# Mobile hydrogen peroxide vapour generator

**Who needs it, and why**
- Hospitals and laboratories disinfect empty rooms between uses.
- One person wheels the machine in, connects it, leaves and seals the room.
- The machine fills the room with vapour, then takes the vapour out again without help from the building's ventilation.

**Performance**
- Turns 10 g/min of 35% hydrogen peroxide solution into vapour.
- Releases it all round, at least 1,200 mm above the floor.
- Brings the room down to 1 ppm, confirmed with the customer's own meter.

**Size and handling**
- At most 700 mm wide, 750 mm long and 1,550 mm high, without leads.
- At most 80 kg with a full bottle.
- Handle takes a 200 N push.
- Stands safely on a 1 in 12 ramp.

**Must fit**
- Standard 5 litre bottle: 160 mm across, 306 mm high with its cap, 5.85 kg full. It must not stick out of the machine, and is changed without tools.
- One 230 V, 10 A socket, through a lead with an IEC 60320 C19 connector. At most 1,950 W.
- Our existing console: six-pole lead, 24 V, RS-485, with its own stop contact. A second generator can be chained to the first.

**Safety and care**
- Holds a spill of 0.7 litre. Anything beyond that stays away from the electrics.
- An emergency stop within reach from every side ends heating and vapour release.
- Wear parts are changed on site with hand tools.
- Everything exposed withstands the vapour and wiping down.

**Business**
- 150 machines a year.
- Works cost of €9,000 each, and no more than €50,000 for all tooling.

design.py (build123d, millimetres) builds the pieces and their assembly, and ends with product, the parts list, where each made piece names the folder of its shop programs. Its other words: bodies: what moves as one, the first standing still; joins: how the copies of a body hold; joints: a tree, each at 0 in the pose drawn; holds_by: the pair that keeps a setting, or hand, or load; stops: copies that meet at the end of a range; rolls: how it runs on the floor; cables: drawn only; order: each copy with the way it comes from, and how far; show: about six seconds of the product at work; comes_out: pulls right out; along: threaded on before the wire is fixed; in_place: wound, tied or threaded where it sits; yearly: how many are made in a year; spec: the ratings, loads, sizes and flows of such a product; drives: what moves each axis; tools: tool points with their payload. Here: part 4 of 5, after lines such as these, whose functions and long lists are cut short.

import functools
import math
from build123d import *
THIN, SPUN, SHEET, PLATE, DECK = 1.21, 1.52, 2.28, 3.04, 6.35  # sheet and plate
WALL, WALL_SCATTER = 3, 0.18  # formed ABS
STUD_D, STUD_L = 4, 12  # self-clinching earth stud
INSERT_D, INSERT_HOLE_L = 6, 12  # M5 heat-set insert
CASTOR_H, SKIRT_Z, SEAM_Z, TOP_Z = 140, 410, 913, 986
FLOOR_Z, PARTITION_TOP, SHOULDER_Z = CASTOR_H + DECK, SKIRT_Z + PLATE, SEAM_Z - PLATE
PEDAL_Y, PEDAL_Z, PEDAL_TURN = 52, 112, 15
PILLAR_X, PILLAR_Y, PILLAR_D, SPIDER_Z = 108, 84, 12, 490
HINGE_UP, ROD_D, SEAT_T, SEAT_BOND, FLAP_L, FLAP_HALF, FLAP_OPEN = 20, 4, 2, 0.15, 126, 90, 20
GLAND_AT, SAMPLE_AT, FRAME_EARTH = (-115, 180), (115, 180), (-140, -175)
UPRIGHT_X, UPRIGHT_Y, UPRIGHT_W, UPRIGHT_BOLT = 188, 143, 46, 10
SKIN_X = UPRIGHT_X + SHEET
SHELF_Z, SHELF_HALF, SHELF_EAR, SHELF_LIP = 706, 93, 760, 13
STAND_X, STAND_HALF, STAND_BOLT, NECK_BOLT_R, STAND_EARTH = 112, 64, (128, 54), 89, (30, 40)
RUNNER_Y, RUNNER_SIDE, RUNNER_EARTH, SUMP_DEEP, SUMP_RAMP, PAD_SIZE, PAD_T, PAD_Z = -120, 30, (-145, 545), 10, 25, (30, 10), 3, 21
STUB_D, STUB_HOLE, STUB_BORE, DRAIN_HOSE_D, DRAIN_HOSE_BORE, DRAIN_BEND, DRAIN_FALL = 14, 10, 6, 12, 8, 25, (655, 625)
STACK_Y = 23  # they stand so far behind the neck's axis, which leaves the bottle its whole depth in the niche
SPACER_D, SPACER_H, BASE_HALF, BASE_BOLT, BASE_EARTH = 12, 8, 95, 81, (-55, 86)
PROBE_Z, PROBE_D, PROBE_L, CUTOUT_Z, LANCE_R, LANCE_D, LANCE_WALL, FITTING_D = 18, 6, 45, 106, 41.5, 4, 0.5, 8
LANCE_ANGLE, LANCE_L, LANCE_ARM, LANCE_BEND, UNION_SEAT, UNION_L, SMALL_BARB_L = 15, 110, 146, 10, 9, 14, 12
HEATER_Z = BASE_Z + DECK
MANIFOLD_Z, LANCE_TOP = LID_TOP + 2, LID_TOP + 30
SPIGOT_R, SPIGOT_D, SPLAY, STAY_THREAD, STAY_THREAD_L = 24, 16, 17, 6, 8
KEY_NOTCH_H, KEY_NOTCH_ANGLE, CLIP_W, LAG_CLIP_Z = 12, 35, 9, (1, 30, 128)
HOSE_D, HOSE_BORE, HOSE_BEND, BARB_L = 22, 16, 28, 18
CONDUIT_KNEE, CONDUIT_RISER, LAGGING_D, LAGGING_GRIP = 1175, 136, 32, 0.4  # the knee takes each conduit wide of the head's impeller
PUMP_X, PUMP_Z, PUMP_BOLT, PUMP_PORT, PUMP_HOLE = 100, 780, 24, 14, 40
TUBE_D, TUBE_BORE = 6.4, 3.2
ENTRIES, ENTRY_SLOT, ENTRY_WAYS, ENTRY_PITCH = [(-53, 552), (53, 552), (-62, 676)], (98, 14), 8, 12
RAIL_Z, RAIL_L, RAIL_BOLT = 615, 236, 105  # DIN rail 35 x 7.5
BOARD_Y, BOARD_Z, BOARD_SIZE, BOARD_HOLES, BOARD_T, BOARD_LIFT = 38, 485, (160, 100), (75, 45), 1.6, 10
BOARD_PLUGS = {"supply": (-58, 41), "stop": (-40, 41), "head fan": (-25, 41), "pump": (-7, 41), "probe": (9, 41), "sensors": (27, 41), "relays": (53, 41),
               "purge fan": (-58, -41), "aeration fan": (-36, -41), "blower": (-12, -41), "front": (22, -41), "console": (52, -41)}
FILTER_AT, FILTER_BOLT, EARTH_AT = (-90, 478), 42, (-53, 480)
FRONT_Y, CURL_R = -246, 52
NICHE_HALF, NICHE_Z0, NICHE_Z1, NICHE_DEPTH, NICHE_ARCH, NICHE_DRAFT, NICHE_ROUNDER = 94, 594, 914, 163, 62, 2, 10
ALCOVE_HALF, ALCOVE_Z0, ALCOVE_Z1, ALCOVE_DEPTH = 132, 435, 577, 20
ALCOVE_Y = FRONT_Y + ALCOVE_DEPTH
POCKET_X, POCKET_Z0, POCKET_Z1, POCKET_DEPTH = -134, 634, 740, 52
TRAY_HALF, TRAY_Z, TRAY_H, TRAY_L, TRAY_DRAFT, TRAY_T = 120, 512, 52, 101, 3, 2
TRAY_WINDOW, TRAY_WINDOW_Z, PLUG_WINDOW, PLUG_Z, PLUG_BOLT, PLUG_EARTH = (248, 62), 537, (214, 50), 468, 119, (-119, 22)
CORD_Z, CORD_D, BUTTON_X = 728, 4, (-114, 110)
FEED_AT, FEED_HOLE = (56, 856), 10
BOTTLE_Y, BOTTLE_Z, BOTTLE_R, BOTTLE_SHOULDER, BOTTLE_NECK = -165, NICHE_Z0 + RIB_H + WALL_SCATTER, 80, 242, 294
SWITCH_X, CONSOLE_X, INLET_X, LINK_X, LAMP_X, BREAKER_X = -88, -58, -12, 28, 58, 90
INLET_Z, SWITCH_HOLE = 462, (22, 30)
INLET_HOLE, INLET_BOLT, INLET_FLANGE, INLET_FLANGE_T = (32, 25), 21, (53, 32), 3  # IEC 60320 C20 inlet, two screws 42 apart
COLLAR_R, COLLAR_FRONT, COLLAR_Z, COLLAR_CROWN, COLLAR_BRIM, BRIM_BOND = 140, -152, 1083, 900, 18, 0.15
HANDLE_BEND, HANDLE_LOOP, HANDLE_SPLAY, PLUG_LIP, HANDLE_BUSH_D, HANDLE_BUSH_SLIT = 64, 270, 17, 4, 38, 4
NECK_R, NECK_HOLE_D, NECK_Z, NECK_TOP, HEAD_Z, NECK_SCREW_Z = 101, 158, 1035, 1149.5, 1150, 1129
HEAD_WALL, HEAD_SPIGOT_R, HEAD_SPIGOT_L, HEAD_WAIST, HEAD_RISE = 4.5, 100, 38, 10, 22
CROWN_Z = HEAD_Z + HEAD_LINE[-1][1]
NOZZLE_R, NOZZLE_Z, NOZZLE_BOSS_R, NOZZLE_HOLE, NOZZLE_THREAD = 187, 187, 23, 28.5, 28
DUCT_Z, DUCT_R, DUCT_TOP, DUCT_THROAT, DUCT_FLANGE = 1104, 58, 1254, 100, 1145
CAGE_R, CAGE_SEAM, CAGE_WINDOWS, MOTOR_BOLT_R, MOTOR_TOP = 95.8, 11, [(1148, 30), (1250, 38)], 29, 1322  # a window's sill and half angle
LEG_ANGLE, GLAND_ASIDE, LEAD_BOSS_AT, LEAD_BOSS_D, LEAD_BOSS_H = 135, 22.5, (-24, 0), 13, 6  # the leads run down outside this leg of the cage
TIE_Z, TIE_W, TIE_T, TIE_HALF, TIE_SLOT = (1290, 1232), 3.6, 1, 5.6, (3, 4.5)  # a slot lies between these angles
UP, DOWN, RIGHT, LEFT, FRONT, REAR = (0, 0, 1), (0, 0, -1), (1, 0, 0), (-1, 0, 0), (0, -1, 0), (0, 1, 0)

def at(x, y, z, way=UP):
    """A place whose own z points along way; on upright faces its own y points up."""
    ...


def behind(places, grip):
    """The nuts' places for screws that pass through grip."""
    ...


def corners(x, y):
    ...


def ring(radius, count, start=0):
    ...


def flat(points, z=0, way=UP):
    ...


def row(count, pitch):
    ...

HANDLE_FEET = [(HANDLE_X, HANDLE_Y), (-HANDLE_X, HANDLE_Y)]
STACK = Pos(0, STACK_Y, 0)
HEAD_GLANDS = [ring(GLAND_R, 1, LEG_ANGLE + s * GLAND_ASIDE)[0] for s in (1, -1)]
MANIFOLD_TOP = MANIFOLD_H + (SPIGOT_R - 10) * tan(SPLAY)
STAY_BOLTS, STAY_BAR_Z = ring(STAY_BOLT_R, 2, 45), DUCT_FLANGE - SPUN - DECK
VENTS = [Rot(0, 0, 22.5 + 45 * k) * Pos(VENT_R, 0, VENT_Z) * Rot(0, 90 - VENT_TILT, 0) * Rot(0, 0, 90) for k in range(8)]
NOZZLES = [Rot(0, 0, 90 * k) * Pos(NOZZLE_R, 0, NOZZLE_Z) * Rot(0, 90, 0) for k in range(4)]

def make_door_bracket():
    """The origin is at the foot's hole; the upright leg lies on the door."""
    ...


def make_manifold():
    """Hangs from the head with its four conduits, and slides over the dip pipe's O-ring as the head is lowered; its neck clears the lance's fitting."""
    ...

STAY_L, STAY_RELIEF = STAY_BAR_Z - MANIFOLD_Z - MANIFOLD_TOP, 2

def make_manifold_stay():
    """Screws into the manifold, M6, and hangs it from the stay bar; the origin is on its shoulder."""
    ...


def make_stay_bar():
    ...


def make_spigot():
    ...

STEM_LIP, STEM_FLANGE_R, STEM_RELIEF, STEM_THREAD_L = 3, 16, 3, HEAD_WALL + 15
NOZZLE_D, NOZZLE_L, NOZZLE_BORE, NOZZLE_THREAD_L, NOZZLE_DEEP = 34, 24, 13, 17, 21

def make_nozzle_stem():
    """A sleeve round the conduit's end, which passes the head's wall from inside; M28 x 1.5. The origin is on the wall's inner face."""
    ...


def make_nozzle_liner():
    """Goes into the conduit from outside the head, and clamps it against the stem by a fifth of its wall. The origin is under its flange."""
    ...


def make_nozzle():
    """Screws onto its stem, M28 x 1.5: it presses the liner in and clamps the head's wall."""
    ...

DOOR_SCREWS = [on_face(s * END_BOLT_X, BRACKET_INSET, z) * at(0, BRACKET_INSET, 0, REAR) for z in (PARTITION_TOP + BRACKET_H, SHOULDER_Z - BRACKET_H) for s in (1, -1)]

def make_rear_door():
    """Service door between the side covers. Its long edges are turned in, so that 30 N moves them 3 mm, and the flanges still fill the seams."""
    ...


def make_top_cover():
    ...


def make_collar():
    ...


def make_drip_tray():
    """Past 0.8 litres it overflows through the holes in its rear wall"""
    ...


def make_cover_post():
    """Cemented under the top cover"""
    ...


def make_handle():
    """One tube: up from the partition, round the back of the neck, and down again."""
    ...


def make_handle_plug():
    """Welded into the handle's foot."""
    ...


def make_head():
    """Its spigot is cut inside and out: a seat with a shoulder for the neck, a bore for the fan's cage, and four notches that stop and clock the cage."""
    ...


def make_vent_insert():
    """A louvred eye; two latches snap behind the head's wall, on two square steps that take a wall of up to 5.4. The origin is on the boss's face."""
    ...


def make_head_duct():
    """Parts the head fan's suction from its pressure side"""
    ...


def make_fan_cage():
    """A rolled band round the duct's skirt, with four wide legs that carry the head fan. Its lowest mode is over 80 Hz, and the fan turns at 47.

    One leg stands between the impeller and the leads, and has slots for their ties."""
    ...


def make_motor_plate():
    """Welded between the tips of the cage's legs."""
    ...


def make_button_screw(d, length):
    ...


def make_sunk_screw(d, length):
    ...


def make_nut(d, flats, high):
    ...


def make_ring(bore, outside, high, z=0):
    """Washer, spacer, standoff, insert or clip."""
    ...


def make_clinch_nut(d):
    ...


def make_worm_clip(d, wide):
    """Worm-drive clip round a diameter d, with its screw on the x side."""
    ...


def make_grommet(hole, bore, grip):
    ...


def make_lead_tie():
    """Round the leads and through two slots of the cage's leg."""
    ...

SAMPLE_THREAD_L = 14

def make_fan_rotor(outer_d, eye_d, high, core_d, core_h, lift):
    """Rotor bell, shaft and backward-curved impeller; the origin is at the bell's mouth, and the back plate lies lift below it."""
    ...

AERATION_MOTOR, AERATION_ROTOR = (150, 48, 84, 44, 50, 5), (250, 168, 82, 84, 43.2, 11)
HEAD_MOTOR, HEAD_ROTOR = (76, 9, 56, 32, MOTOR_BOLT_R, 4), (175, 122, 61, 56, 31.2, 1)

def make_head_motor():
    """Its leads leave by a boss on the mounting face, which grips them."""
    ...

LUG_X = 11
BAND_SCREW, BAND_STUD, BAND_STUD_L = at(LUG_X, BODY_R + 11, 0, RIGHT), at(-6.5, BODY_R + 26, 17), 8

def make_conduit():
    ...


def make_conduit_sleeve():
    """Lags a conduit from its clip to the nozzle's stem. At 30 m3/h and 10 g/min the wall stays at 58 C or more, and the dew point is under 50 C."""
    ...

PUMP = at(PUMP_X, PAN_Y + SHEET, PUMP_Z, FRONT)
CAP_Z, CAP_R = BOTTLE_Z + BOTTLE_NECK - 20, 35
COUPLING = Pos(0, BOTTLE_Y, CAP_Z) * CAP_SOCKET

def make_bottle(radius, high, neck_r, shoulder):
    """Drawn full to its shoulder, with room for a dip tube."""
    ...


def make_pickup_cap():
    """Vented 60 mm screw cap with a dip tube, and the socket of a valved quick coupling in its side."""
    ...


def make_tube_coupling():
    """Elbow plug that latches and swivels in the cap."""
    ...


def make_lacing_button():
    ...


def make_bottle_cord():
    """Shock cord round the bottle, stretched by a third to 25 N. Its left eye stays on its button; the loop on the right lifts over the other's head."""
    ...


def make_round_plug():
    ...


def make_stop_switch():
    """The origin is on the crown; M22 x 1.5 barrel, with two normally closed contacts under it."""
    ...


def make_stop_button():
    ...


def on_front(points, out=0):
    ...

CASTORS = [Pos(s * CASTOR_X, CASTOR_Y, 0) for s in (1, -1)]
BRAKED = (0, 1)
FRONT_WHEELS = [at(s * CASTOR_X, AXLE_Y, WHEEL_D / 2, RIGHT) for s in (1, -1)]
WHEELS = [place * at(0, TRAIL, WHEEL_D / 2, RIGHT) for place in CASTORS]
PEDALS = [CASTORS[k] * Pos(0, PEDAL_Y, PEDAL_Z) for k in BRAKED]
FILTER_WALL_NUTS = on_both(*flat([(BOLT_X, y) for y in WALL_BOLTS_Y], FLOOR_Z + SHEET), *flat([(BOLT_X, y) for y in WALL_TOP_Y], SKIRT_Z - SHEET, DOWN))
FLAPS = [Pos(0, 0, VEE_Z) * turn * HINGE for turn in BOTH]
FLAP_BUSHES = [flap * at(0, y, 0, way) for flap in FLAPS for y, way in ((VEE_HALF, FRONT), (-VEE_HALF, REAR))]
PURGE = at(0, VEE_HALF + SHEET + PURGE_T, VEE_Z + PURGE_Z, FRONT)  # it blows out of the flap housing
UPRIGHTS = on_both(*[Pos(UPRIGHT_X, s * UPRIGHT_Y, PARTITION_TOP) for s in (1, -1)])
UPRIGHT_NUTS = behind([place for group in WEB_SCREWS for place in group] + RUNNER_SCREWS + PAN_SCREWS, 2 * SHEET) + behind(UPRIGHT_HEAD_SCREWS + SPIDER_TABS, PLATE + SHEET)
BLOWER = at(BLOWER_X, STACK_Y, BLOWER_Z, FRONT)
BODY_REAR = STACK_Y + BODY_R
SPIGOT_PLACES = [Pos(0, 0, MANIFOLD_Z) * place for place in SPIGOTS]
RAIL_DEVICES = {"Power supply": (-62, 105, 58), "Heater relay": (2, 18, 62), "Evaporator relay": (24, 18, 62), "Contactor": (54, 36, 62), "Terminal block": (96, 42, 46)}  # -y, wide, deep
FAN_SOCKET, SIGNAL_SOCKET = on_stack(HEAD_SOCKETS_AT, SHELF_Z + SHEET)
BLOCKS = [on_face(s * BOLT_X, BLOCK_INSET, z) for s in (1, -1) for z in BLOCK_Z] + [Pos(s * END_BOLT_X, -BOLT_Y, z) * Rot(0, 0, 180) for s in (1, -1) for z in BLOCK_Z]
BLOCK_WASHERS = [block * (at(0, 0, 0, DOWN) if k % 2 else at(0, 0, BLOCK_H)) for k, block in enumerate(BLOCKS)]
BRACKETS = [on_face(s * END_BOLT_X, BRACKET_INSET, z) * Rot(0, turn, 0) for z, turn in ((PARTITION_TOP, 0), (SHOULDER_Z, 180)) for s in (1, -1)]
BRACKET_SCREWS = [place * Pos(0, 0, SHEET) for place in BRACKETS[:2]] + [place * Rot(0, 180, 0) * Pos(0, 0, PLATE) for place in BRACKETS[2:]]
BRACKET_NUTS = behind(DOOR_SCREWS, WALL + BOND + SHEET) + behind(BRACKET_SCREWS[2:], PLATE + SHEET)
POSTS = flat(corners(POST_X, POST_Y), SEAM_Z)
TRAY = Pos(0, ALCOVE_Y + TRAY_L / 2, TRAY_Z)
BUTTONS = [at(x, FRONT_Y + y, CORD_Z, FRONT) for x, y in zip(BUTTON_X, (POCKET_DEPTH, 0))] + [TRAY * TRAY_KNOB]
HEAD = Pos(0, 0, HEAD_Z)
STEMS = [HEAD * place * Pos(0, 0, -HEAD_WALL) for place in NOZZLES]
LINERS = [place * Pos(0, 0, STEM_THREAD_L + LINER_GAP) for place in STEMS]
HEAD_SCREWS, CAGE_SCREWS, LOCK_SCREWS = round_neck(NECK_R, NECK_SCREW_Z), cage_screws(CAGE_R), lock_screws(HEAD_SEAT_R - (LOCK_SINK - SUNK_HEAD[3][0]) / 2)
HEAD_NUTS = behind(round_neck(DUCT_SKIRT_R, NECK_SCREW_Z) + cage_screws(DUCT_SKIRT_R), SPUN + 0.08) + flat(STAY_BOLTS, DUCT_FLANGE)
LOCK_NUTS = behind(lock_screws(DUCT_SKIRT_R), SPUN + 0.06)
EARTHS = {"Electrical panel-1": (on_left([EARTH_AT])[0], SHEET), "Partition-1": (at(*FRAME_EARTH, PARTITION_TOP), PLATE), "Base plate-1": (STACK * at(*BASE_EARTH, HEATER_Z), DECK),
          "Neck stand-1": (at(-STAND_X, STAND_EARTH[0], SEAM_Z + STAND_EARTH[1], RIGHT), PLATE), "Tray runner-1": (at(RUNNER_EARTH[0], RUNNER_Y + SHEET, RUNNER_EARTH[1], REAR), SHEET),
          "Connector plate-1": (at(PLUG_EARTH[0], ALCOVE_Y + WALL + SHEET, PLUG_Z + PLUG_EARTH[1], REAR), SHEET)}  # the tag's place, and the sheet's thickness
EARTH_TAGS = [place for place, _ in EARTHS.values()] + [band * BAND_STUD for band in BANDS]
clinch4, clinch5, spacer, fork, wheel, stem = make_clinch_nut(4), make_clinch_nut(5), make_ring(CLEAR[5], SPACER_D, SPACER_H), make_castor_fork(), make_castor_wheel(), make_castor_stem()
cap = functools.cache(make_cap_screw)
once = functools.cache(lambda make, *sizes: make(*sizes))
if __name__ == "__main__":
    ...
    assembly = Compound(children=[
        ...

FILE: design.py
        on_front([FEED_AT], -NICHE_DEPTH)[0] * make_grommet(FEED_HOLE, TUBE_D, WALL),  # Tube grommet-1
        TRAY * make_drip_tray(),  # Drip tray-1
        *[place * once(make_lacing_button) for place in BUTTONS],  # Button
        behind(BUTTONS[2:], TRAY_T)[0] * make_ring(4.2, 9, 1),  # Knob seal-1
        *[place * once(make_nut, 4, 7, 3.2) for place in behind(BUTTONS[:2], WALL) + behind(BUTTONS[2:], TRAY_T + 1)],  # Button nut
        Pos(0, BOTTLE_Y, BOTTLE_Z) * make_bottle(BOTTLE_R, BOTTLE_NECK, 30, BOTTLE_SHOULDER),  # Bottle-1
        Pos(0, BOTTLE_Y, CAP_Z) * make_pickup_cap(),  # Pickup cap-1
        COUPLING * make_tube_coupling(),  # Tube coupling-1
        Pos(0, BOTTLE_Y, CORD_Z) * make_bottle_cord(),  # Bottle cord-1
        Pos(POCKET_X + 25, FRONT_Y + 25, POCKET_Z0) * make_bottle(19, 82, 10, 62),  # Priming bottle-1
        Pos(0, 0, SEAM_Z) * make_top_cover(),  # Top cover-1
        Pos(0, 0, TOP_Z - WALL - BRIM_BOND) * make_collar(),  # Collar-1
        *[place * once(make_cover_post) for place in POSTS],  # Cover post
        *[place * Rot(180, 0, 0) * once(make_ring, 5, INSERT_D, 8, -8) for place in POSTS],  # Post insert
        *[place * cap(5, 10) for place in behind(POSTS, PLATE)],  # Post screw
        Pos(0, 0, PARTITION_TOP + PLUG_LIP) * make_handle(),  # Handle-1
        *[place * once(make_handle_plug) for place in flat(HANDLE_FEET, PARTITION_TOP)],  # Handle plug
        *[place * once(make_ring, 8.4, 15, 0.8) for place in flat(HANDLE_FEET, SKIRT_Z, DOWN)],  # Handle washer
        *[place * cap(8, 20) for place in flat(HANDLE_FEET, SKIRT_Z - 0.8, DOWN)],  # Handle screw
        *[place * once(make_door_bracket) for place in BRACKETS],  # Door bracket
        *[place * clinch5 for place in BRACKET_NUTS],  # Bracket nut
        *[place * cap(5, 12) for place in BRACKET_SCREWS],  # Bracket screw
        Pos(0, 0, SKIRT_Z) * make_rear_door(),  # Rear door-1
        *[place * once(make_button_screw, 5, 10) for place in DOOR_SCREWS],  # Door screw
        HEAD * make_head(),  # Head-1
        *[HEAD * place * once(make_vent_insert) for place in VENTS],  # Vent insert
        *[place * once(make_nozzle_stem) for place in STEMS],  # Nozzle stem
        *[place * once(make_nozzle_liner) for place in LINERS],  # Nozzle liner
        *[HEAD * place * once(make_nozzle) for place in NOZZLES],  # Nozzle
        Pos(0, 0, CROWN_Z) * make_stop_switch(),  # Stop switch-1
        Pos(0, 0, CROWN_Z) * make_stop_button(),  # Stop button-1
        at(0, 0, CROWN_Z - HEAD_WALL - 0.05, DOWN) * make_nut(22, 26, 5),  # Stop nut-1
        Pos(0, 0, DUCT_Z) * make_head_duct(),  # Head duct-1
        Pos(0, 0, DUCT_Z) * make_fan_cage(),  # Fan cage-1
        Pos(0, 0, MOTOR_TOP) * make_motor_plate(),  # Motor plate-1
        *[Pos(0, 0, z) * Rot(0, 0, LEG_ANGLE) * once(make_lead_tie) for z in TIE_Z],  # Lead tie
        *[place * once(make_button_screw, 4, 8) for place in CAGE_SCREWS],  # Cage screw
        *[place * cap(4, 8) for place in flat(ring(MOTOR_BOLT_R, 4, 45), MOTOR_TOP + PLATE)],  # Motor screw
        Pos(0, 0, MOTOR_TOP) * make_head_motor(),  # Head motor-1
        Pos(0, 0, MOTOR_TOP - HEAD_MOTOR[1] - 1) * make_fan_rotor(*HEAD_ROTOR),  # Head impeller-1
        *[place * clinch4 for place in HEAD_NUTS],  # Head nut
        *[place * once(make_button_screw, 4, 12) for place in HEAD_SCREWS],  # Head screw
        *[place * once(make_clinch_nut, 3) for place in LOCK_NUTS],  # Lock screw nut
        *[place * once(make_sunk_screw, 3, 10) for place in LOCK_SCREWS],  # Lock screw
        Pos(0, 0, STAY_BAR_Z) * make_stay_bar(),  # Stay bar-1
        *[place * cap(4, 12) for place in flat(STAY_BOLTS, STAY_BAR_Z, DOWN)],  # Stay bar screw
        Pos(0, 0, STAY_BAR_Z - STAY_L) * make_manifold_stay(),  # Manifold stay-1
        Pos(0, 0, STAY_BAR_Z + DECK) * cap(5, 16),  # Stay screw-1
        Pos(0, 0, MANIFOLD_Z) * make_manifold(),  # Manifold-1
        *[place * once(make_spigot) for place in SPIGOT_PLACES],  # Spigot
        *[Rot(0, 0, 90 * k) * Pos(0, 0, MANIFOLD_Z) * once(make_conduit) for k in range(4)],  # Conduit
        *[Rot(0, 0, 90 * k) * Pos(0, 0, MANIFOLD_Z) * once(make_conduit_sleeve) for k in range(4)],  # Conduit sleeve
        *[place * Pos(0, 0, 7) * once(make_worm_clip, HOSE_D - 0.6, CLIP_W) for place in SPIGOT_PLACES],  # Hose clip
        FAN_SOCKET * Pos(0, 0, 6) * once(make_round_plug),  # Fan plug-1
        SIGNAL_SOCKET * Pos(0, 0, 6) * once(make_round_plug),  # Signal plug-1
    ])


# ---- The product ----

GREY, VIOLET, BLACK, STEEL, ALUMINIUM = "#9b99a0 plastic", "#6663cf plastic", "black plastic", "stainless steel", "aluminium"
SHEET_ALLOY, BAR_ALLOY, SPIN_ALLOY = "aluminium 5052-H32", "aluminium 6061-T6", "aluminium 3003-H14"


def made(material, finish, *names, **more):
    return {name: {"folder": name.lower().replace(" ", "_"), "material": material, "finish": finish, **more} for name in names}


def standard(code, *names):
    return {name: {"bought": code, "finish": STEEL} for name in names}


def bought(name, what, finish, material, grams, **more):
    return {name: {"bought": what, "finish": finish, "material": material, "grams": grams, **more}}


def thread(male, d, pitch, places, length):
    """Threads that run down from their places."""
    return [{"male": male, "d": d, "pitch": pitch, "from": list(p.position), "to": list((p * Pos(0, 0, -length)).position)} for p in places]


def each(name, count, first=1):
    return [f"{name}-{k}" for k in range(first, first + count)]


def shared(name, count, hosts, how="press", first=1):
    """Joins count copies to each of the hosts in turn."""
    return [[copy, host, how] for k, host in enumerate(hosts) for copy in each(name, count, first + k * count)]


def way(place):
    return [round(v, 4) for v in (place * Pos(0, 0, 1)).position - place.position]


def put(copies, side=UP, travel=40):
    return {"put": [copies] if isinstance(copies, str) else list(copies), "from": list(side), "travel": travel}


def fit(name, places, numbers=None, travel=30):
    """Steps that bring copies in along their own axes, those of one direction together."""
    sides = {}
    for k in numbers or range(1, len(places) + 1):
        sides.setdefault(tuple(v + 0.0 for v in way(places[k - 1])), []).append(f"{name}-{k}")
    return [put(copies, side, travel) for side, copies in sides.items()]


def built(name, first, *steps):
    """A group that is built aside on its first piece."""
    return {"group": name, "steps": [{"put": [first] if isinstance(first, str) else first}, *steps]}


def tagged(k):
    """Steps that put tag, washer and nut on an earth stud."""
    return [put(f"Earth {name}-{k}", way(EARTH_TAGS[k - 1]), 15) for name in ("tag", "washer", "nut")]


def earthed(host):
    """Steps that clinch a piece's earth stud in from behind, and fit its tag."""
    k = list(EARTHS).index(host) + 1
    return [put(f"Earth stud-{k}", [-v for v in way(EARTH_TAGS[k - 1])], 15), *tagged(k)]


def block_screws(numbers, leave):
    """Steps for the washers and screws of cover blocks; leave gives the moves from beside a block to the outside."""
    return [{"put": [f"Block {name}-{k}"], "path": [[45 * v for v in way(BLOCK_WASHERS[k - 1])], *leave(BLOCKS[k - 1].position.X)]} for k in numbers for name in ("washer", "screw")]


def near(places, point, reach):
    """The numbers of the copies that lie within reach of an upright line."""
    return [k + 1 for k, place in enumerate(places) if math.dist(tuple(place.position)[:2], point) < reach]


def lead(d, finish, *points):
    """A cable on the frame that runs straight between points and rounds each corner."""
    points = [Vector(*p) for p in points]
    ways = [(b - a).normalized() for a, b in zip(points, points[1:])]
    through = [(points[0], ways[0])]
    for k in range(1, len(points) - 1):
        room = min((points[k + s] - points[k]).length * (0.9 if k + s in (0, len(points) - 1) else 0.48) for s in (1, -1))
        back = min(room, 5 * d)
        through += [(points[k] - ways[k - 1] * back, ways[k - 1]), (points[k] + ways[k] * back, ways[k])]
    through.append((points[-1], ways[-1]))
    return {"d": d, "finish": finish, "through": [["frame", [round(v, 2) for v in p], [round(v, 4) for v in w]] for p, w in through]}


WAY_NAMES = (("frame earth", "connector earth", "mains", "head fan power", "aeration fan power", "inlet earth", "console", "front"),
             ("sensors", "probe", "blower", "pump", "head fan", "stop", "aeration fan", "purge fan"),
             ("neck earth", "base earth", "neutral", "heater earth", "runner earth", "", "evaporator heater", "air heater"))
WAYS = {name: (y + along, z) for (y, z), names in zip(ENTRIES, WAY_NAMES) for name, along in zip(names, row(ENTRY_WAYS, ENTRY_PITCH)) if name}
LANE_X = -156  # between the electrical panel and the blower


def enter(name, z, out=20, x=LANE_X):
    """From the height z behind the electrical panel, through the lead's way in a cable entry."""
    y, level = WAYS[name]
    return (x, y, z), (x, y, level), (-SKIN_X - out, y, level)


def to_rail(name, z, x=LANE_X):
    """Through a cable entry and into the terminal next to it."""
    *run, (inside, y, level) = enter(name, z, 20, x)
    return *run, (inside, y, level), (inside, y, RAIL_Z + math.copysign(45, level - RAIL_Z))


def board_socket(name, out):
    """The last two points of a cable that ends in one of the board's sockets."""
    u, v = BOARD_PLUGS[name]
    return (-SKIN_X - out, BOARD_Y - u, BOARD_Z + v), (-SKIN_X - BOARD_LIFT - 4, BOARD_Y - u, BOARD_Z + v)


def to_board(name, z, out=34, x=LANE_X):
    return *enter(name, z, out, x), *board_socket(name, out)


def terminal(name, top, aside=0, out=26):
    """A point clear of a screw terminal of a device on the rail, and the terminal."""
    x, y, s = -SKIN_X - out, aside - RAIL_DEVICES[name][0], 1 if top else -1
    return (x, y, RAIL_Z + s * 60), (x, y, RAIL_Z + s * 45)


def off_the_shelf(name, z, x, aside=0):
    """From the height z behind the evaporator, down past the shelf's rear lip and through the upper cable entry."""
    y, level = WAYS[name]
    inside, rear = -SKIN_X - 18, STACK_Y + SHELF_HALF + 20
    return (x + 70, rear + 2, z), (x + 32, rear, z), (x + 32, rear, level), (x, rear - 38, level), (x, y, level), (inside, y, level), (inside, y + aside, RAIL_Z + 45)


def down_the_head(r, aside, gland, socket, core=(0, 0)):
    """From above the motor plate, down the outside of the cage's leg, in through a gland, and down the neck to a plug on the shelf."""
    (gx, gy, _), (x, y, z) = Vector(HEAD_GLANDS[gland]) + core, socket.position + core
    leg = [(Rot(0, 0, LEG_ANGLE) * Pos(r, aside, high)).position for high in (CROWN_Z - 27, MOTOR_TOP - 16, TIE_Z[1] + 10, TIE_Z[1] - 18)]
    round_the_leg = (*ring(r + 5, 1, LEG_ANGLE + (18, -18)[gland])[0], TIE_Z[1] - 42 + 2 * core[0])
    past_the_jacket = (core[0] - 94 + 14 * gland, core[1] + 84 + 16 * gland)
    return *leg, round_the_leg, (gx, gy, DUCT_FLANGE + 28), (gx, gy, NECK_Z + 60), (0.9 * gx, 0.9 * gy, NECK_Z - 25), (*past_the_jacket, 960), (*past_the_jacket, 885), (x, y, 820), (x, y, z + 48)


def by_the_rear(x, y, z):
    """From the right side, behind the uprights and well behind the blower's filter, to the lane behind the electrical panel."""
    return (x, y, z), (LANE_X + 8, y, z), (LANE_X + 8, 112, z)


def on_barb(place, clear=30):
    """A hose's end on a barb, and a point straight out from it."""
    return tuple((place * Pos(0, 0, SMALL_BARB_L)).position), tuple((place * Pos(0, 0, SMALL_BARB_L + clear)).position)


CASTOR = "hooded swivel castor 100 mm, M12 stem, 80 kg, grey polyurethane tread, with foot brake"
AERATION_FAN = "centrifugal fan, backward curved 250 mm, on an external-rotor EC motor, 230 V 170 W, 2500 rpm, with 0 to 10 V speed input and tachometer"
HEAD_FAN = "centrifugal fan, backward curved 175 mm, on an external-rotor EC motor, 230 V 75 W, 2800 rpm, with 0 to 10 V speed input and tachometer"
CARRIER_BLOWER = "scroll blower with EC motor, 24 V 60 W, 8000 rpm, 35 m3/h at 1750 Pa, with pressure taps, 5 V PWM input and tachometer"
PURGE_FAN = "axial fan 80 x 25 with brushless motor, 24 V 1.2 W, 2000 rpm, 16 Pa at most"  # the flaps lift at 21 Pa
DOSING_PUMP = "peristaltic pump, three rollers, with an element of 1.6 bore and 1.6 wall, on a 24 V 8 W motor geared 50:1, with encoder, 100 rpm, 20 ml/min"
STOP = "emergency stop button 22 mm, latching mushroom, pull to release, two NC contacts 24 V 10 A"
BARREL = thread(True, 16, 1.5, [Location()], 14)
BAND_THREAD = thread(False, 4, 0.7, [BAND_SCREW * Pos(0, 0, -LUG_X - 1.5)], LUG_X - 1.5) + thread(True, STUD_D, 0.7, [BAND_STUD * Pos(0, 0, BAND_STUD_L)], BAND_STUD_L)
BACK, REAR_LANE = ALCOVE_Y + WALL, UPRIGHT_Y + 62

product = {
    "name": "Mobile hydrogen peroxide vapour generator",
    "yearly": 150,
    "pieces": {
        **made("mild steel S235", "light grey paint", "Chassis plate", "Chassis rim", "Wheel leg"),
        **made(SHEET_ALLOY, "black paint", "End wall", "Bed guard", "Bed tray", "Connector plate", "Tray runner", "Tray hood", "Tray rail", "Pump pan", "Pan cheek"),
        **made(BAR_ALLOY, "black paint", "Drain stub", "Overflow pipe"),
        **made(SHEET_ALLOY, ALUMINIUM, "Filter wall", "Partition", "Flap housing", "Housing front", "Housing rear", "Flap", "Fan spider", "Upright", "Shelf", "Shoulder plate", "Neck stand",
               "Electrical panel", "Instrument plate", "Door bracket", "Base plate", "Heater jacket", "Evaporator jacket", "Jacket lid", "Fan cage", "Motor plate", "Stay bar"),
        **made(SPIN_ALLOY, ALUMINIUM, "Well", "Head duct"),
        **made(SPIN_ALLOY, "#9b99a0 paint", "Neck"),
        **made(BAR_ALLOY, ALUMINIUM, "Fan pillar", "Heater block", "Evaporator lid", "Dip pipe", "Spigot"),
        **made(BAR_ALLOY, ALUMINIUM, "Manifold", threads=thread(False, STAY_THREAD, 1, [Pos(0, 0, MANIFOLD_TOP)], STAY_THREAD_L + 2)),
        **made(BAR_ALLOY, ALUMINIUM, "Manifold stay", threads=thread(True, STAY_THREAD, 1, [Pos(0, 0, -STAY_RELIEF)], STAY_THREAD_L - STAY_RELIEF)),
        **made("aluminium A356", ALUMINIUM, "Evaporator body"),
        **made("stainless steel 304", STEEL, "Bed strap", "Handle", "Handle plug"),
        **made("stainless steel 316", STEEL, "Flap rod", "Drip lance"),
        **made("silicone", "#d8d8d0 rubber", "Flap seat", "Throat seal", "Blower gasket"),
        **made("foam", "#3a3a3c rubber", "Filter gasket", "Tray pad", "Box gasket", "Filler plug"),  # silicone sponge
        **made("foam", "#3a3a3c rubber", "Sill tape"),  # polyethylene
        **made("acetal (POM)", "white plastic", "Flap bush", "Handle bush"),
        **made("PTFE", BLACK, "Nozzle stem", threads=thread(True, NOZZLE_THREAD, 1.5, [Pos(0, 0, STEM_THREAD_L)], STEM_THREAD_L - STEM_RELIEF)),
        **made("PTFE", BLACK, "Nozzle", threads=thread(False, NOZZLE_THREAD, 1.5, [Pos(0, 0, NOZZLE_THREAD_L)], NOZZLE_THREAD_L)),
        **made("PTFE", BLACK, "Nozzle liner"),
        **made("ABS", GREY, "Cover block", "Cover tongue", "Cover post", "Drain chute"),
        **made("ABS V0", GREY, "Side cover", "Rear door", "Top cover"),  # with front panel and collar, the fire enclosure of the mains terminals and heaters
        **made("ABS V0", "#50545a plastic", "Electrics cover"),
        **made("ABS V0", VIOLET, "Front panel", "Niche sill", "Collar"),
        **made("PP", GREY, "Head"),
        **made("PP", BLACK, "Vent insert", "Drip tray"),
        **made("FR4", "green plastic", "Control board"),
        **standard("CLINCH M3", "Lock screw nut", "Inlet nut"),
        **standard("CLINCH M4", "Rim nut", "Partition nut", "Purge nut", "Panel nut", "Instrument nut", "Connector nut", "Blower nut", "Head nut"),
        **standard("CLINCH M5", "Filter wall nut", "End wall nut", "Upright nut", "Shelf nut", "Block nut", "Shoulder nut", "Stand nut", "Bracket nut"),
        **standard("STANDOFF M4x20", "Filter peg", "Flap stop"),
        **standard("STANDOFF M4x8", "Box standoff"),
        **standard("STUD M4x12", "Earth stud"),
        **standard("STANDOFF M3x10", "Board standoff"),
        **standard("INSERT M5x8", "Post insert", "Cover insert"),
        # Screws on fans, blower, pump, heater bands, neck and head are set with thread locker; the locker is not drawn
        **standard("ISO4762 M4x8", "Well screw", "Rail screw", "Instrument screw", "Motor screw"),
        **standard("ISO4762 M4x10", "Pump screw"),
        **standard("ISO4762 M4x12", "Stay bar screw"),
        **standard("ISO4762 M4x16", "Blower screw"),
        **standard("ISO4762 M4x20", "Band screw"),
        **standard("ISO4762 M4x30", "Purge screw"),
        **standard("ISO4762 M5x8", "Neck screw", "Runner screw", "Shelf screw", "Panel screw", "Instrument plate screw", "Pan screw"),
        **standard("ISO4762 M5x10", "Partition screw", "Aeration screw", "Shoulder screw", "Stand screw", "Post screw", "Spider screw"),
        **standard("ISO4762 M5x12", "Wall screw", "Bracket screw"),
        **standard("ISO4017 M5x12", "Foot screw"),
        **standard("ISO4762 M5x16", "Pillar screw", "Stay screw"),
        **standard("ISO4762 M5x20", "Base screw", "Lid screw"),
        **standard("ISO4762 M5x25", "Block screw"),
        **standard("ISO4762 M5x30", "Jacket screw"),
        **standard("ISO4762 M5x75", "Tie screw"),
        **standard("ISO4762 M8x20", "Handle screw"),
        **standard("ISO7380 M4x8", "Box screw", "Cage screw"),
        **standard("ISO7380 M4x10", "Strap screw", "Connector screw"),
        **standard("ISO7380 M5x10", "Door screw", "Tongue screw"),
        **standard("ISO7045 M3x8", "Board screw", "Inlet screw"),

        **standard("ISO7380 M4x12", "Head screw"),
        **standard("ISO10642 M3x10", "Lock screw"),
        **standard("ISO4035 M8", "Sample nut"),
        **standard("ISO7089 M5", "Block washer"),
        **standard("ISO7089 M12", "Castor washer"),
        **standard("ISO4035 M12x1.5", "Gland nut"),
        **standard("ISO4032 M4", "Button nut", "Earth nut"),
        "O-ring": {"bought": "ORING 125x2", "finish": "#b0482c rubber", "material": "silicone"},
        "Nipple seal": {"bought": "ORING 41x2", "finish": "#b0482c rubber", "material": "silicone"},
        "Gland": {"bought": "GLAND M12", "finish": "grey plastic"},
        **bought("Castor nut", "all-metal lock nut ISO 7042 M12", STEEL, "stainless steel 304", 17, threads=thread(False, 12, 1.75, [Pos(0, 0, 12)], 12)),
        **bought("Handle washer", "toothed lock washer DIN 6798 A 8.4", STEEL, "stainless spring steel 301", 0.7),
        **bought("Tie washer", "toothed lock washer DIN 6798 A 5.3", STEEL, "stainless spring steel 301", 0.26),
        **bought("Knob seal", "bonded seal washer M4, with an EPDM lip", STEEL, "stainless steel 316", 0.4),
        **bought("Spacer", "steatite spacer 5.5 x 12 x 8", "white ceramic", "ceramic", 2),
        **bought("Lance fitting", "compression clamp fitting M8 x 1 for 4 mm tube, bored through", STEEL, "stainless steel 316", 14, threads=thread(True, FITTING_D, 1, [Location()], 8)),
        **bought("Lance union", "compression clamp union, 4 mm tube to a 4 mm hose barb", STEEL, "stainless steel 316", 9),
        **bought("Plenum tap", "hose barb 4 mm, M5", STEEL, "stainless steel 316", 3, threads=thread(True, 5, 0.8, [Location()], 5)),
        **bought("Sample inlet", "bulkhead hose barb 4 mm, M8, with a porous PTFE dust cap", "white plastic", "PTFE", 5, threads=thread(True, 8, 1.25, [Pos(0, 0, SAMPLE_THREAD_L)], SAMPLE_THREAD_L)),
        **bought("Castor stem", CASTOR, STEEL, "stainless steel 304", 190, threads=thread(True, 12, 1.75, [Pos(0, 0, CASTOR_H + 26)], 26)),
        **bought("Castor fork", CASTOR, "#55565a plastic", "PP", 290),
        **bought("Castor wheel", CASTOR, "#3c3c40 rubber", "PP", 230),
        **bought("Castor pedal", CASTOR, "#55565a plastic", "PP", 30),
        **bought("Front wheel", "wheel 100 x 30 with plain bearing, 8 bore, 80 kg, grey polyurethane tread", "#3c3c40 rubber", "PP", 230),
        **bought("Front axle", "hexagon bolt ISO 4014 M8 x 60", STEEL, "stainless steel 304", 29, threads=thread(True, 8, 1.25, [Pos(0, 0, -38)], 22)),
        **bought("Axle nut", "all-metal lock nut ISO 7042 M8", STEEL, "stainless steel 304", 6, threads=thread(False, 8, 1.25, [Pos(0, 0, 8)], 8)),
        **bought("HEPA filter", "HEPA mini-pleat panel H13, made to size 305 x 263 x 30, in an aluminium frame", "white plastic", "aluminium 6063-T6", 950),
        **bought("Carbon charge", "activated carbon pellets 4 mm, 2.7 litres", "black plastic", "carbon pellets", 1550),
        **bought("Purge fan", PURGE_FAN, BLACK, "PBT-GF30", 60),
        **bought("Purge rotor", PURGE_FAN, BLACK, "PBT-GF30", 35),
        **bought("Inlet ring", "inlet ring for a 250 mm impeller", "zinc steel", "galvanised steel DX51D", 480),
        **bought("Aeration motor", AERATION_FAN, ALUMINIUM, "aluminium A380", 1500, threads=thread(False, 5, 0.8, flat(ring(AERATION_MOTOR[4], 4, 45)), 10)),
        **bought("Aeration impeller", AERATION_FAN, BLACK, "PP-GF30", 1400),
        **bought("Head motor", HEAD_FAN, ALUMINIUM, "aluminium A380", 620, threads=thread(False, 4, 0.7, flat(ring(MOTOR_BOLT_R, 4, 45)), 8)),
        **bought("Head impeller", HEAD_FAN, BLACK, "PP-GF30", 650),
        **bought("Blower", CARRIER_BLOWER, ALUMINIUM, "aluminium A380", 1500),
        **bought("Blower wheel", CARRIER_BLOWER, ALUMINIUM, "aluminium 5052-H32", 300),
        **bought("Inlet filter", "HEPA inlet cartridge H13, 124 x 60, with a 76 mm push-on neck", "white plastic", "PP", 220),
        **bought("Air heater", "hinged mica band heater 150 x 42, 230 V 600 W, with earth stud, thermostat and thermal fuse", STEEL, "stainless steel 304", 380, threads=BAND_THREAD),
        **bought("Evaporator heater", "hinged mica band heater 150 x 64, 230 V 1000 W, with earth stud and thermal fuse", STEEL, "stainless steel 304", 520, threads=BAND_THREAD),
        **bought("Probe", "screw-in temperature probe Pt1000, M6", STEEL, "stainless steel 316", 25, threads=thread(True, PROBE_D, 1, [Location()], 8)),
        **bought("Cut-out", "thermal cut-out 170 C, 250 V 10 A, manual reset, M4 stud", "white ceramic", "ceramic", 12, threads=thread(True, 4, 0.7, [Location()], 6)),
        **bought("Heater lagging", "calcium silicate half shell, 159 bore, 11 thick", "white ceramic", "calcium silicate", 40),
        **bought("Evaporator lagging", "calcium silicate half shell, 159 bore, 17 thick", "white ceramic", "calcium silicate", 165),
        **bought("Heater clip", "worm-drive clip 170 to 190 mm, 9 wide", STEEL, "stainless steel 304", 36, flexible=True),
        **bought("Evaporator clip", "worm-drive clip 180 to 200 mm, 9 wide", STEEL, "stainless steel 304", 38, flexible=True),
        **bought("Pump", DOSING_PUMP, "#d8d8d0 plastic", "PP", 420, threads=thread(False, 4, 0.7, flat(corners(PUMP_BOLT, PUMP_BOLT)), 10)),
        **bought("Pump rotor", DOSING_PUMP, STEEL, "stainless steel 316", 45),
        **bought("Suction tube", "silicone tube 3.2 x 6.4", "#e4dcd4 rubber", "silicone", 15, tube=TUBE_D),
        **bought("Delivery tube", "silicone tube 3.2 x 6.4", "#e4dcd4 rubber", "silicone", 5, tube=TUBE_D),
        **bought("Conduit", "silicone elbow hose 16 x 22", "#d8d8d0 rubber", "silicone", 82, tube=HOSE_D),
        **bought("Conduit sleeve", "closed-cell silicone sponge tube 22 x 32", "#b0482c rubber", "foam", 45, tube=LAGGING_D),
        **bought("Drain hose", "silicone hose 8 x 12", "#e4dcd4 rubber", "silicone", 31, tube=DRAIN_HOSE_D),
        **bought("Drain clip", "worm-drive hose clip 8 to 16 mm, 9 wide", STEEL, "stainless steel 304", 8),
        **bought("Hose clip", "worm-drive hose clip 16 to 25 mm, 9 wide", STEEL, "stainless steel 304", 9),
        **bought("Tube clip", "snap-grip hose clip 5.8 to 6.5 mm", "white plastic", "PP", 0.2, flexible=True),
        **bought("Tube coupling", "valved quick coupling, elbow plug with a 3.2 mm hose barb", "white plastic", "PP", 3),
        **bought("Cable entry", "split cable entry grommet, eight ways for 3 to 6 mm leads, IP54", "black rubber", "rubber EPDM", 14),
        **bought("Tube grommet", "grommet 10 mm", "black rubber", "rubber EPDM", 1),
        **bought("Pan grommet", "grommet 10 mm, for a 2.3 mm sheet", "black rubber", "rubber EPDM", 1),
        **bought("Partition grommet", "grommet 20 mm, 16 bore, for a 3 mm sheet", "black rubber", "rubber EPDM", 2),
        **bought("Chassis grommet", "grommet 20 mm, 16 bore, for a 6.4 mm plate", "black rubber", "rubber EPDM", 2),
        **bought("Lead tie", "cable tie 3.6 mm", "white plastic", "PP", 0.2, flexible=True),
        **bought("DIN rail", "DIN rail 35 x 7.5", "zinc steel", "steel DC01", 95),
        **bought("Power supply", "DIN rail power supply 230 V to 24 V 6.25 A 150 W", "#50545a plastic", "PC-ABS V0", 310),
        **bought("Heater relay", "DIN rail solid-state relay 230 V 10 A, input 24 V", "#303236 plastic", "PC-ABS V0", 130),
        **bought("Contactor", "DIN rail contactor, four poles 230 V 25 A, coil 24 V 3 W", "#d8d8d0 plastic", "PC-ABS V0", 230),
        **bought("Terminal block", "DIN rail terminal block L, N, PE, 230 V 24 A", "#8c9096 plastic", "PC-ABS V0", 110),
        **bought("Mains filter", "mains filter 250 V 10 A", "zinc steel", "steel DC01", 230),
        **bought("Earth tag", "tinned earth ring terminal M4", STEEL, "brass C260", 1),
        **bought("Earth washer", "toothed lock washer DIN 6798 A 4.3", STEEL, "stainless spring steel 301", 0.14),
        **bought("Vapour sensor", "transmitter for hydrogen peroxide 0 to 2000 ppm, humidity and temperature, 24 V 1 W, with a sealed flow cell", "#d8d8d0 plastic", "PC", 520),
        **bought("Airflow switch", "differential pressure switch 20 to 200 Pa, set to 90, 24 V 1 A", "#50545a plastic", "PC", 110),
        **bought("Main switch", "lit rocker switch, two poles 250 V 16 A, IP65, snap-in 22 x 30", "#2fbf5a plastic", "PC V0", 18),
        **bought("Prime switch", "rocker switch 24 V 3 A, momentary, snap-in 11 x 30", BLACK, "PC V0", 8),
        **bought("Mains inlet", "appliance inlet IEC 60320 C20, 250 V 16 A, screw flange, with gaskets, IP54 with its connector in", BLACK, "PBT-GF30 V0", 20),
        **bought("Mains plug", "mains lead 3 x 1.5 mm2 with IEC 60320 C19 connector, 250 V 16 A", "#a8a8a8 plastic", "PVC", 70),
        **bought("Data socket", "keyed panel socket, six poles, M16, IP67", "#77787c plastic", "PBT-GF30", 15, threads=BARREL),
        **bought("Console plug", "console lead with keyed plug, six poles", "#606064 plastic", "PVC", 20),
        **bought("Fan socket", "keyed panel socket, two poles and earth, 250 V 10 A, M16", "#77787c plastic", "PBT-GF30 V0", 15, threads=BARREL),
        **bought("Fan plug", "keyed cable plug, two poles and earth, 250 V 10 A", "#606064 plastic", "PBT-GF30 V0", 20),
        **bought("Signal socket", "keyed panel socket, five poles, 24 V 5 A, M16", "#77787c plastic", "PBT-GF30", 15, threads=BARREL),
        **bought("Signal plug", "keyed cable plug, five poles, 24 V 5 A", "#606064 plastic", "PBT-GF30", 20),
        **bought("Alarm lamp", "LED panel lamp 24 V 20 mA, M16", "#a82424 plastic", "PC", 12, threads=BARREL),
        **bought("Breaker", "push-to-reset circuit breaker 250 V 10 A, M16, with an IP65 cap", BLACK, "PBT-GF30 V0", 25, threads=BARREL),
        **bought("Barrel nut", "panel nut M16 x 1.5", STEEL, "stainless steel 303", 4, threads=thread(False, 16, 1.5, [Pos(0, 0, 4)], 4)),
        **bought("Stop switch", STOP, "#c9c4bc plastic", "PBT-GF30", 35, threads=thread(True, 22, 1.5, [Location()], 16)),
        **bought("Stop button", STOP, "#c0202c plastic", "PC", 15),
        **bought("Stop nut", "panel nut M22 x 1.5", BLACK, "PBT-GF30", 3, threads=thread(False, 22, 1.5, [Pos(0, 0, 5)], 5)),
        **bought("Button", "lacing button with M4 stud", STEEL, "stainless steel 316", 7, threads=thread(True, 4, 0.7, [Location()], 9)),
        **bought("Bottle", "5 litre bottle, 60 mm neck, filled with 35% hydrogen peroxide", "#b4b8d8 plastic", "HDPE", 5850, threads=thread(True, 60, 6, [Pos(0, 0, BOTTLE_NECK)], 20)),
        **bought("Pickup cap", "vented 60 mm cap with dip tube and valved quick-coupling socket", "#8c1c28 plastic", "PP", 45, threads=thread(False, 60, 6, [Pos(0, 0, 20)], 20)),
        **bought("Priming bottle", "60 ml bottle of water, for priming", "#8e9294 plastic", "HDPE", 70),
        **bought("Bottle cord", "shock cord 4 mm with an eye and a loop, 175 long when slack", "black rubber", "rubber EPDM", 8),
    },
    "bodies": {
        "frame": ["Chassis plate-1"],
        **{f"fork {k}": [f"Castor fork-{k}"] for k in (1, 2)},
        **{f"wheel {k}": [f"Castor wheel-{k}"] for k in (1, 2)},
        **{f"wheel {k + 2}": [f"Front wheel-{k}"] for k in (1, 2)},
        **{f"pedal {k}": [f"Castor pedal-{k}"] for k in (1, 2)},
        **{f"flap {k}": [f"Flap-{k}", f"Flap rod-{k}"] for k in (1, 2)},
        "purge rotor": ["Purge rotor-1"],
        "aeration impeller": ["Aeration impeller-1"],
        "blower wheel": ["Blower wheel-1"],
        "head impeller": ["Head impeller-1"],
        "pump rotor": ["Pump rotor-1"],
        "tray": ["Drip tray-1", "Button-3", "Knob seal-1", "Button nut-3"],
        "stop button": ["Stop button-1"],
    },
    "joins": [
        # TIG welds
        *shared("Chassis rim", 2, ["Chassis plate-1"], "weld"),
        *shared("Wheel leg", 4, ["Chassis plate-1"], "weld"),
        *shared("Bed tray", 1, each("Bed guard", 2), "weld"),
        ["Housing front-1", "Flap housing-1", "weld"],
        ["Housing rear-1", "Flap housing-1", "weld"],
        *shared("Handle plug", 2, ["Handle-1"], "weld"),
        *shared("Spigot", 4, ["Manifold-1"], "weld"),
        *[[copy, "Tray runner-1", "weld"] for copy in ("Tray hood-1", *each("Tray rail", 2), "Overflow pipe-1")],
        *shared("Pan cheek", 2, ["Pump pan-1"], "weld"),
        *shared("Drain stub", 1, ["Pump pan-1", "Tray hood-1"], "weld"),
        ["Motor plate-1", "Fan cage-1", "weld"],
        *shared("Rim nut", 1, each("Chassis rim", 2)),
        *shared("Filter wall nut", len(FILTER_WALL_NUTS) // 2, each("Filter wall", 2)),
        *shared("Filter peg", 4, each("Filter wall", 2)),
        *shared("End wall nut", 6, each("End wall", 2)),
        *shared("Partition nut", 6, ["Partition-1"]),
        *shared("Flap stop", 2, ["Housing front-1"]),
        *shared("Purge nut", 4, ["Housing rear-1"]),
        *[[f"Upright nut-{n}", f"Upright-{k + 1}", "press"] for k, post in enumerate(UPRIGHTS) for n in near(UPRIGHT_NUTS, tuple(post.position)[:2], 40)],
        *shared("Shelf nut", 4, ["Shelf-1"]),
        *shared("Panel nut", 4, ["Electrical panel-1"]),
        *shared("Earth stud", 1, EARTHS),
        *shared("Blower nut", 4, ["Shelf-1"]),
        *shared("Head nut", len(HEAD_NUTS), ["Head duct-1"]),
        *shared("Lock screw nut", 2, ["Head duct-1"]),
        *shared("Box standoff", 6, ["Electrical panel-1"]),
        *shared("Board standoff", 4, ["Electrical panel-1"]),
        *shared("Instrument nut", 4, ["Instrument plate-1"]),
        *shared("Shoulder nut", 2, each("Shoulder plate", 2)),
        *shared("Stand nut", 8, ["Neck stand-1"]),
        *shared("Connector nut", 2, ["Connector plate-1"]),
        *shared("Inlet nut", 2, ["Connector plate-1"]),
        *shared("Bracket nut", 1, each("Door bracket", 4) + each("Door bracket", 2, 3)),
        *shared("Block nut", 1, each("Shoulder plate", 2) * 2),
        *shared("Cover insert", 1, each("Cover tongue", 4)),
        *shared("Post insert", 1, each("Cover post", 4)),
        # Press fits, and the flaps' curls
        *[[f"Flap bush-{k}", "Housing rear-1" if place.position.Y > 0 else "Housing front-1", "press"] for k, place in enumerate(FLAP_BUSHES, 1)],
        *shared("Flap rod", 1, each("Flap", 2), "crimp"),
        ["Dip pipe-1", "Evaporator lid-1", "press"],
        ["Inlet filter-1", "Blower-1", "press"],
        ["Mains plug-1", "Mains inlet-1", "press"],
        ["Console plug-1", "Data socket-1", "press"],
        ["Fan plug-1", "Fan socket-1", "press"],
        ["Signal plug-1", "Signal socket-1", "press"],
        *shared("Filler plug", 1, each("Bed tray", 2)),
        ["Suction tube-1", "Tube coupling-1", "press"],
        ["Suction tube-1", "Pump-1", "press"],
        ["Delivery tube-1", "Pump-1", "press"],
        ["Delivery tube-1", "Lance union-1", "press"],
        *shared("Conduit", 1, each("Spigot", 4)),
        *shared("Conduit", 1, each("Nozzle liner", 4)),
        *shared("Conduit sleeve", 1, each("Conduit", 4)),
        *[["Drain hose-1", stub, "press"] for stub in each("Drain stub", 2)],
        # Cement on ABS; silicone adhesive on seats, sponge and lagging. The beads of it that seal the lower chamber's seams are not drawn
        *shared("Cover block", 2, each("Side cover", 2) + ["Front panel-1"] * 2, "glue"),
        *shared("Cover tongue", 2, each("Side cover", 2), "glue"),
        ["Drain chute-1", "Front panel-1", "glue"],
        *[["Sill tape-1", copy, "glue"] for copy in ("Front panel-1", "Niche sill-1")],
        ["Box gasket-1", "Electrics cover-1", "glue"],
        *shared("Filter gasket", 2, each("HEPA filter", 2), "glue"),
        *shared("Tray pad", 2, ["Tray hood-1"], "glue"),
        *shared("Cover post", 4, ["Top cover-1"], "glue"),
        ["Collar-1", "Top cover-1", "glue"],
        *shared("Flap seat", 2, ["Flap housing-1"], "glue"),
        *shared("Heater jacket", 1, each("Heater lagging", 2), "glue"),
        *shared("Evaporator jacket", 1, each("Evaporator lagging", 2), "glue"),
        # Clamps, snaps and what only stands or is tied
        ["Air heater-1", "Heater block-1", "clamp"],
        ["Evaporator heater-1", "Evaporator body-1", "clamp"],
        *shared("Hose clip", 1, each("Conduit", 4), "clamp"),
        *shared("Drain clip", 2, ["Drain hose-1"], "clamp"),
        *shared("Tube clip", 2, ["Suction tube-1", "Delivery tube-1"], "clamp"),
        *[["Heater clip-1", jacket, "clamp"] for jacket in each("Heater jacket", 2)],
        *[[clip, jacket, "clamp"] for clip in each("Evaporator clip", 2) for jacket in each("Evaporator jacket", 2)],
        ["Lance union-1", "Drip lance-1", "clamp"],
        ["Lance fitting-1", "Drip lance-1", "clamp"],
        *shared("Handle bush", 1, each("Shoulder plate", 2), "snap"),
        *shared("Cable entry", 3, ["Electrical panel-1"], "snap"),
        *shared("Vent insert", 8, ["Head-1"], "snap"),
        ["Tube coupling-1", "Pickup cap-1", "snap"],
        *[[device, "DIN rail-1", "snap"] for device in ("Power supply-1", "Heater relay-1", "Heater relay-2", "Contactor-1", "Terminal block-1")],
        ["Main switch-1", "Connector plate-1", "snap"],
        ["Prime switch-1", "Front panel-1", "snap"],
        ["Tube grommet-1", "Front panel-1", "snap"],
        ["Pan grommet-1", "Pump pan-1", "snap"],
        ["Partition grommet-1", "Partition-1", "snap"],
        ["Chassis grommet-1", "Chassis plate-1", "snap"],
        *shared("Lead tie", 2, ["Fan cage-1"], "tie"),
        ["Bottle-1", "Front panel-1", "rests"],
        ["Priming bottle-1", "Front panel-1", "rests"],
        *[["Bottle cord-1", button, "tie"] for button in each("Button", 2)],
    ],
    "joints": [
        *[{"name": f"swivel {k}", "type": "hinge", "on": "frame", "moves": f"fork {k}", "at": list((place * Pos(0, 0, 120)).position), "axis": UP} for k, place in enumerate(CASTORS, 1)],
        *[{"name": f"wheel {k}", "type": "hinge", "on": f"fork {k}", "moves": f"wheel {k}", "at": list(place.position), "axis": RIGHT} for k, place in enumerate(WHEELS, 1)],
        *[{"name": f"wheel {k}", "type": "hinge", "on": "frame", "moves": f"wheel {k}", "at": list(place.position), "axis": RIGHT} for k, place in enumerate(FRONT_WHEELS, 3)],
        *[{"name": f"brake {k}", "type": "hinge", "on": f"fork {n + 1}", "moves": f"pedal {k}", "at": list(place.position), "axis": LEFT, "range": [0, PEDAL_TURN],
           "holds_by": [f"Castor pedal-{k}", f"Castor fork-{n + 1}"]} for k, (n, place) in enumerate(zip(BRAKED, PEDALS), 1)],
        *[{"name": f"flap {k}", "type": "hinge", "on": "frame", "moves": f"flap {k}", "at": list(place.position), "axis": axis, "range": [0, FLAP_OPEN], "holds_by": "load"}
          for k, place, axis in zip((1, 2), FLAPS, (FRONT, REAR))],
        {"name": "purge fan", "type": "hinge", "on": "frame", "moves": "purge rotor", "at": list((PURGE * Pos(0, 0, 10)).position), "axis": FRONT},
        {"name": "aeration fan", "type": "hinge", "on": "frame", "moves": "aeration impeller", "at": [0, 0, SPIDER_Z - 70], "axis": DOWN},
        {"name": "blower", "type": "hinge", "on": "frame", "moves": "blower wheel", "at": list((BLOWER * Pos(0, 0, 45)).position), "axis": FRONT},
        {"name": "head fan", "type": "hinge", "on": "frame", "moves": "head impeller", "at": [0, 0, MOTOR_TOP - 25], "axis": DOWN},
        {"name": "pump", "type": "hinge", "on": "frame", "moves": "pump rotor", "at": list((PUMP * Pos(0, 0, 8)).position), "axis": FRONT},
        {"name": "tray", "type": "slide", "on": "frame", "moves": "tray", "at": list(TRAY.position), "axis": FRONT, "range": [0, TRAY_L + ALCOVE_DEPTH + 6], "comes_out": True, "holds_by": ["Tray pad-1", "Drip tray-1"]},
        {"name": "stop", "type": "slide", "on": "frame", "moves": "stop button", "at": [0, 0, CROWN_Z], "axis": DOWN, "range": [0, 4], "holds_by": ["Stop button-1", "Stop switch-1"]},
    ],
    "stops": [
        *[{"joint": f"flap {k}", "at": FLAP_OPEN, "between": [f"Flap-{k}", f"Flap stop-{k}"]} for k in (1, 2)],
        *[{"joint": f"flap {k}", "at": 0, "between": [f"Flap-{k}", f"Flap seat-{k}"]} for k in (1, 2)],
        *[{"joint": f"brake {k}", "at": PEDAL_TURN, "between": [f"Castor pedal-{k}", f"Castor wheel-{n + 1}"]} for k, n in enumerate(BRAKED, 1)],
        {"joint": "tray", "at": 0, "between": ["Drip tray-1", "Tray rail-1"]},
        {"joint": "stop", "at": 4, "between": ["Stop button-1", "Stop switch-1"]},
    ],
    "rolls": {"along": FRONT, "wheels": [[f"wheel {k}", f"Castor wheel-{k}"] for k in (1, 2)] + [[f"wheel {k + 2}", f"Front wheel-{k}"] for k in (1, 2)]},
    "drives": [
        {"joint": "aeration fan", "by": ["Aeration motor-1", "Aeration impeller-1"], "rated": 0.52, "peak": 0.8, "speed": 15000, "brake": False},
        {"joint": "head fan", "by": ["Head motor-1", "Head impeller-1"], "rated": 0.2, "peak": 0.32, "speed": 16800, "brake": False},
        {"joint": "blower", "by": ["Blower-1", "Blower wheel-1"], "rated": 0.054, "peak": 0.1, "speed": 48000, "brake": False},
        {"joint": "purge fan", "by": ["Purge fan-1", "Purge rotor-1"], "rated": 0.003, "peak": 0.006, "speed": 12000, "brake": False},
        {"joint": "pump", "by": ["Pump-1", "Pump rotor-1"], "rated": 0.4, "peak": 0.8, "speed": 600, "brake": False},
    ],
    "tools": [{"on": "Front panel-1", "at": [0, BOTTLE_Y, BOTTLE_Z], "payload_kg": 5.85}],
    # Rails and circuits
    #   230 V, 8.4 A: inlet, breaker 10 A, two-pole main switch, filter, terminal block. The tabs of inlet, breaker and switch are in insulated receptacles.
    #   Earth: inlet to the panel's stud and the terminal block; from there a wire to the studs of frame, evaporator, neck, tray runner and connector plate, and to those of both heaters.
    #     Toothed washers bond the handle, and the evaporator's body to its base plate.
    #   230 V switched, 8 A: contactor, whose coil runs through the stop button. It feeds both heater relays (2.6 and 4.4 A), the aeration fan (0.8 A) and the head fan (0.4 A).
    #   24 V, 3.4 A of 6.25: power supply to the board's "supply" socket. Behind the stop button, the board feeds the blower (2.5 A), purge fan (0.05 A), contactor coil and dosing relay.
    #   5 V, 0.05 A: the board's regulator, for controller and RS-485 link.
    #   Air heater and evaporator heater: one relay each, switched from "relays"; the evaporator's lead passes the cut-out.
    #   Aeration fan and head fan: 0 to 10 V from the board's amplifier, and tachometer, on their own sockets. Blower: 5 V PWM and tachometer on "blower".
    #   Pump (0.35 A): the dosing relay's contact in its feed, a transistor in its return, and its encoder, on "pump". Purge fan: switch on "purge fan". The head's leads end in two keyed plugs on the shelf.
    #   Probe on "probe"; vapour sensor and airflow switch on "sensors"; stop button on "stop"; alarm lamp and priming switch on "front".
    #   Console socket, on "console": 1 24 V (0.2 A, behind a resettable fuse of 0.5 A), 2 A, 3 B, 4 ground, 5 feed of the console's stop contact (behind one of 0.1 A), 6 its return.
    #   Link socket: poles 2, 3, 4 and 6 of the console socket. Its poles 1 and 5 stay empty, so that a chained generator feeds neither this one's supply nor the rail behind its stop button.
    #   Dosing relay: its coil runs through the stop button, the console's stop contact (two cores of its lead), the airflow switch (30 m3/h or more) and a transistor of its own.
    #     Each of the four stops the pump alone. The controller lets the relay drop if the encoder turns unbidden, and reads back its contact before each cycle.
    #   Dosing: 10 g/min is 44 rpm of the pump, and only while the probe reads 125 C or more and the console answers.
    "cables": [
        lead(9, "#8e8e90 rubber", (INLET_X, BACK - INLET_FLANGE_T - 66, INLET_Z), (INLET_X, BACK - 112, INLET_Z), (INLET_X - 12, BACK - 125, 250), (INLET_X - 30, BACK - 125, 6), (INLET_X - 130, BACK - 170, 6)),
        lead(6, "black rubber", (CONSOLE_X, BACK - 48, PLUG_Z), (CONSOLE_X, BACK - 78, PLUG_Z), (CONSOLE_X - 8, BACK - 70, 250), (CONSOLE_X - 14, BACK - 70, 4), (CONSOLE_X - 110, BACK - 100, 4)),
        # Mains and earth
        lead(3, "brown rubber", (INLET_X + 8, BACK + 33, INLET_Z), (INLET_X + 8, BACK + 60, INLET_Z), (BREAKER_X, BACK + 60, PLUG_Z - 3), (BREAKER_X, BACK + 36, PLUG_Z - 3)),
        lead(3, "brown rubber", (BREAKER_X, BACK + 36, PLUG_Z + 3), (BREAKER_X, BACK + 68, PLUG_Z + 3), (SWITCH_X + 5.5, BACK + 68, PLUG_Z + 2), (SWITCH_X + 5.5, BACK + 33, PLUG_Z + 2)),
        lead(3, "blue rubber", (INLET_X - 8, BACK + 33, INLET_Z), (INLET_X - 8, BACK + 55, INLET_Z), (SWITCH_X + 5.5, BACK + 55, PLUG_Z - 2), (SWITCH_X + 5.5, BACK + 33, PLUG_Z - 2)),
        lead(6, "grey rubber", (SWITCH_X - 5.5, BACK + 33, PLUG_Z), (SWITCH_X - 5.5, -150, PLUG_Z), (LANE_X + 4, -112, PLUG_Z), *enter("mains", PLUG_Z, 30), (-SKIN_X - 30, WAYS["mains"][0], FILTER_AT[1] + 34)),
        lead(6, "grey rubber", (-SKIN_X - 24, FILTER_AT[0] - 16, FILTER_AT[1] + 34), (-SKIN_X - 24, FILTER_AT[0] - 16, RAIL_Z - 45)),
        lead(3, "#58a83c rubber", (INLET_X, BACK + 24, INLET_Z - 8), (INLET_X, -145, INLET_Z - 8), (LANE_X + 4, -112, INLET_Z - 8), *enter("inlet earth", INLET_Z - 8, 28),
             (-SKIN_X - 28, EARTH_AT[0], EARTH_AT[1] - 6), (-SKIN_X - 2, EARTH_AT[0], EARTH_AT[1] - 6)),
        lead(3, "#58a83c rubber", (-SKIN_X - 2, EARTH_AT[0], EARTH_AT[1] + 6), (-SKIN_X - 10, EARTH_AT[0], 532), (-SKIN_X - 10, -113, 532), (-SKIN_X - 10, -113, RAIL_Z - 45)),
        lead(3, "#58a83c rubber", (FRAME_EARTH[0], FRAME_EARTH[1] + 6, PARTITION_TOP + 2), (FRAME_EARTH[0] - 8, FRAME_EARTH[1] + 12, 502), *to_rail("frame earth", 502)),
        lead(3, "#58a83c rubber", (PLUG_EARTH[0] - 6, BACK + SHEET + 2, PLUG_Z + PLUG_EARTH[1]), (PLUG_EARTH[0] - 6, -180, 490), (LANE_X + 4, -112, 490), *to_rail("connector earth", 490)),
        lead(3, "#58a83c rubber", (RUNNER_EARTH[0], RUNNER_Y + SHEET + 2, RUNNER_EARTH[1] + 6), (RUNNER_EARTH[0], RUNNER_Y + 12, 585), *enter("runner earth", 640, 34, LANE_X - 18),
             *terminal("Terminal block", 1, -14)),
        lead(3, "#58a83c rubber", (STACK * Pos(BASE_EARTH[0], BASE_EARTH[1] + 6, HEATER_Z + 2)).position, (BASE_EARTH[0] - 4, BODY_REAR + 36, 730), *off_the_shelf("base earth", 730, -146)),
        lead(3, "#58a83c rubber", (2 - STAND_X, STAND_EARTH[0], SEAM_Z + STAND_EARTH[1] - 6), (-105, STAND_EARTH[0] - 25, 930), (-105, STAND_EARTH[0] - 40, 880), *to_rail("neck earth", 790, -162)),
        lead(3, "#58a83c rubber", (EARTH_TAGS[-2] * Pos(0, 6, 2)).position, (-12, BODY_REAR + 53, 770), *off_the_shelf("heater earth", 770, -156, -18)),
        lead(3, "#58a83c rubber", (EARTH_TAGS[-1] * Pos(0, 6, 2)).position, (-14, BODY_REAR + 47, 858), (-14, BODY_REAR + 47, 776), (EARTH_TAGS[-2] * Pos(-3, 5, 2)).position),
        # Inside the electrics cover
        lead(4, "grey rubber", *terminal("Terminal block", 1, 18)[::-1], *terminal("Contactor", 1, 4)),
        lead(4, "grey rubber", terminal("Terminal block", 1, -2)[1], (-SKIN_X - 28, -98, RAIL_Z + 66), (-SKIN_X - 28, 25, RAIL_Z + 66), terminal("Power supply", 1, -37)[1]),
        lead(4, "grey rubber", *terminal("Contactor", 0, 2, 34)[::-1], *terminal("Evaporator relay", 0, -4, 34)),
        lead(4, "grey rubber", *terminal("Contactor", 0, -10, 40)[::-1], *terminal("Heater relay", 0, -4, 40)),
        lead(4, "red rubber", terminal("Power supply", 0, 44, 34)[1], (-SKIN_X - 34, 106, BOARD_Z + 41), board_socket("supply", 34)[1]),
        *[lead(3, "black rubber", *terminal(name, 0, 5, 44)[::-1], *board_socket("relays", 44)) for name in ("Heater relay", "Evaporator relay", "Contactor")],
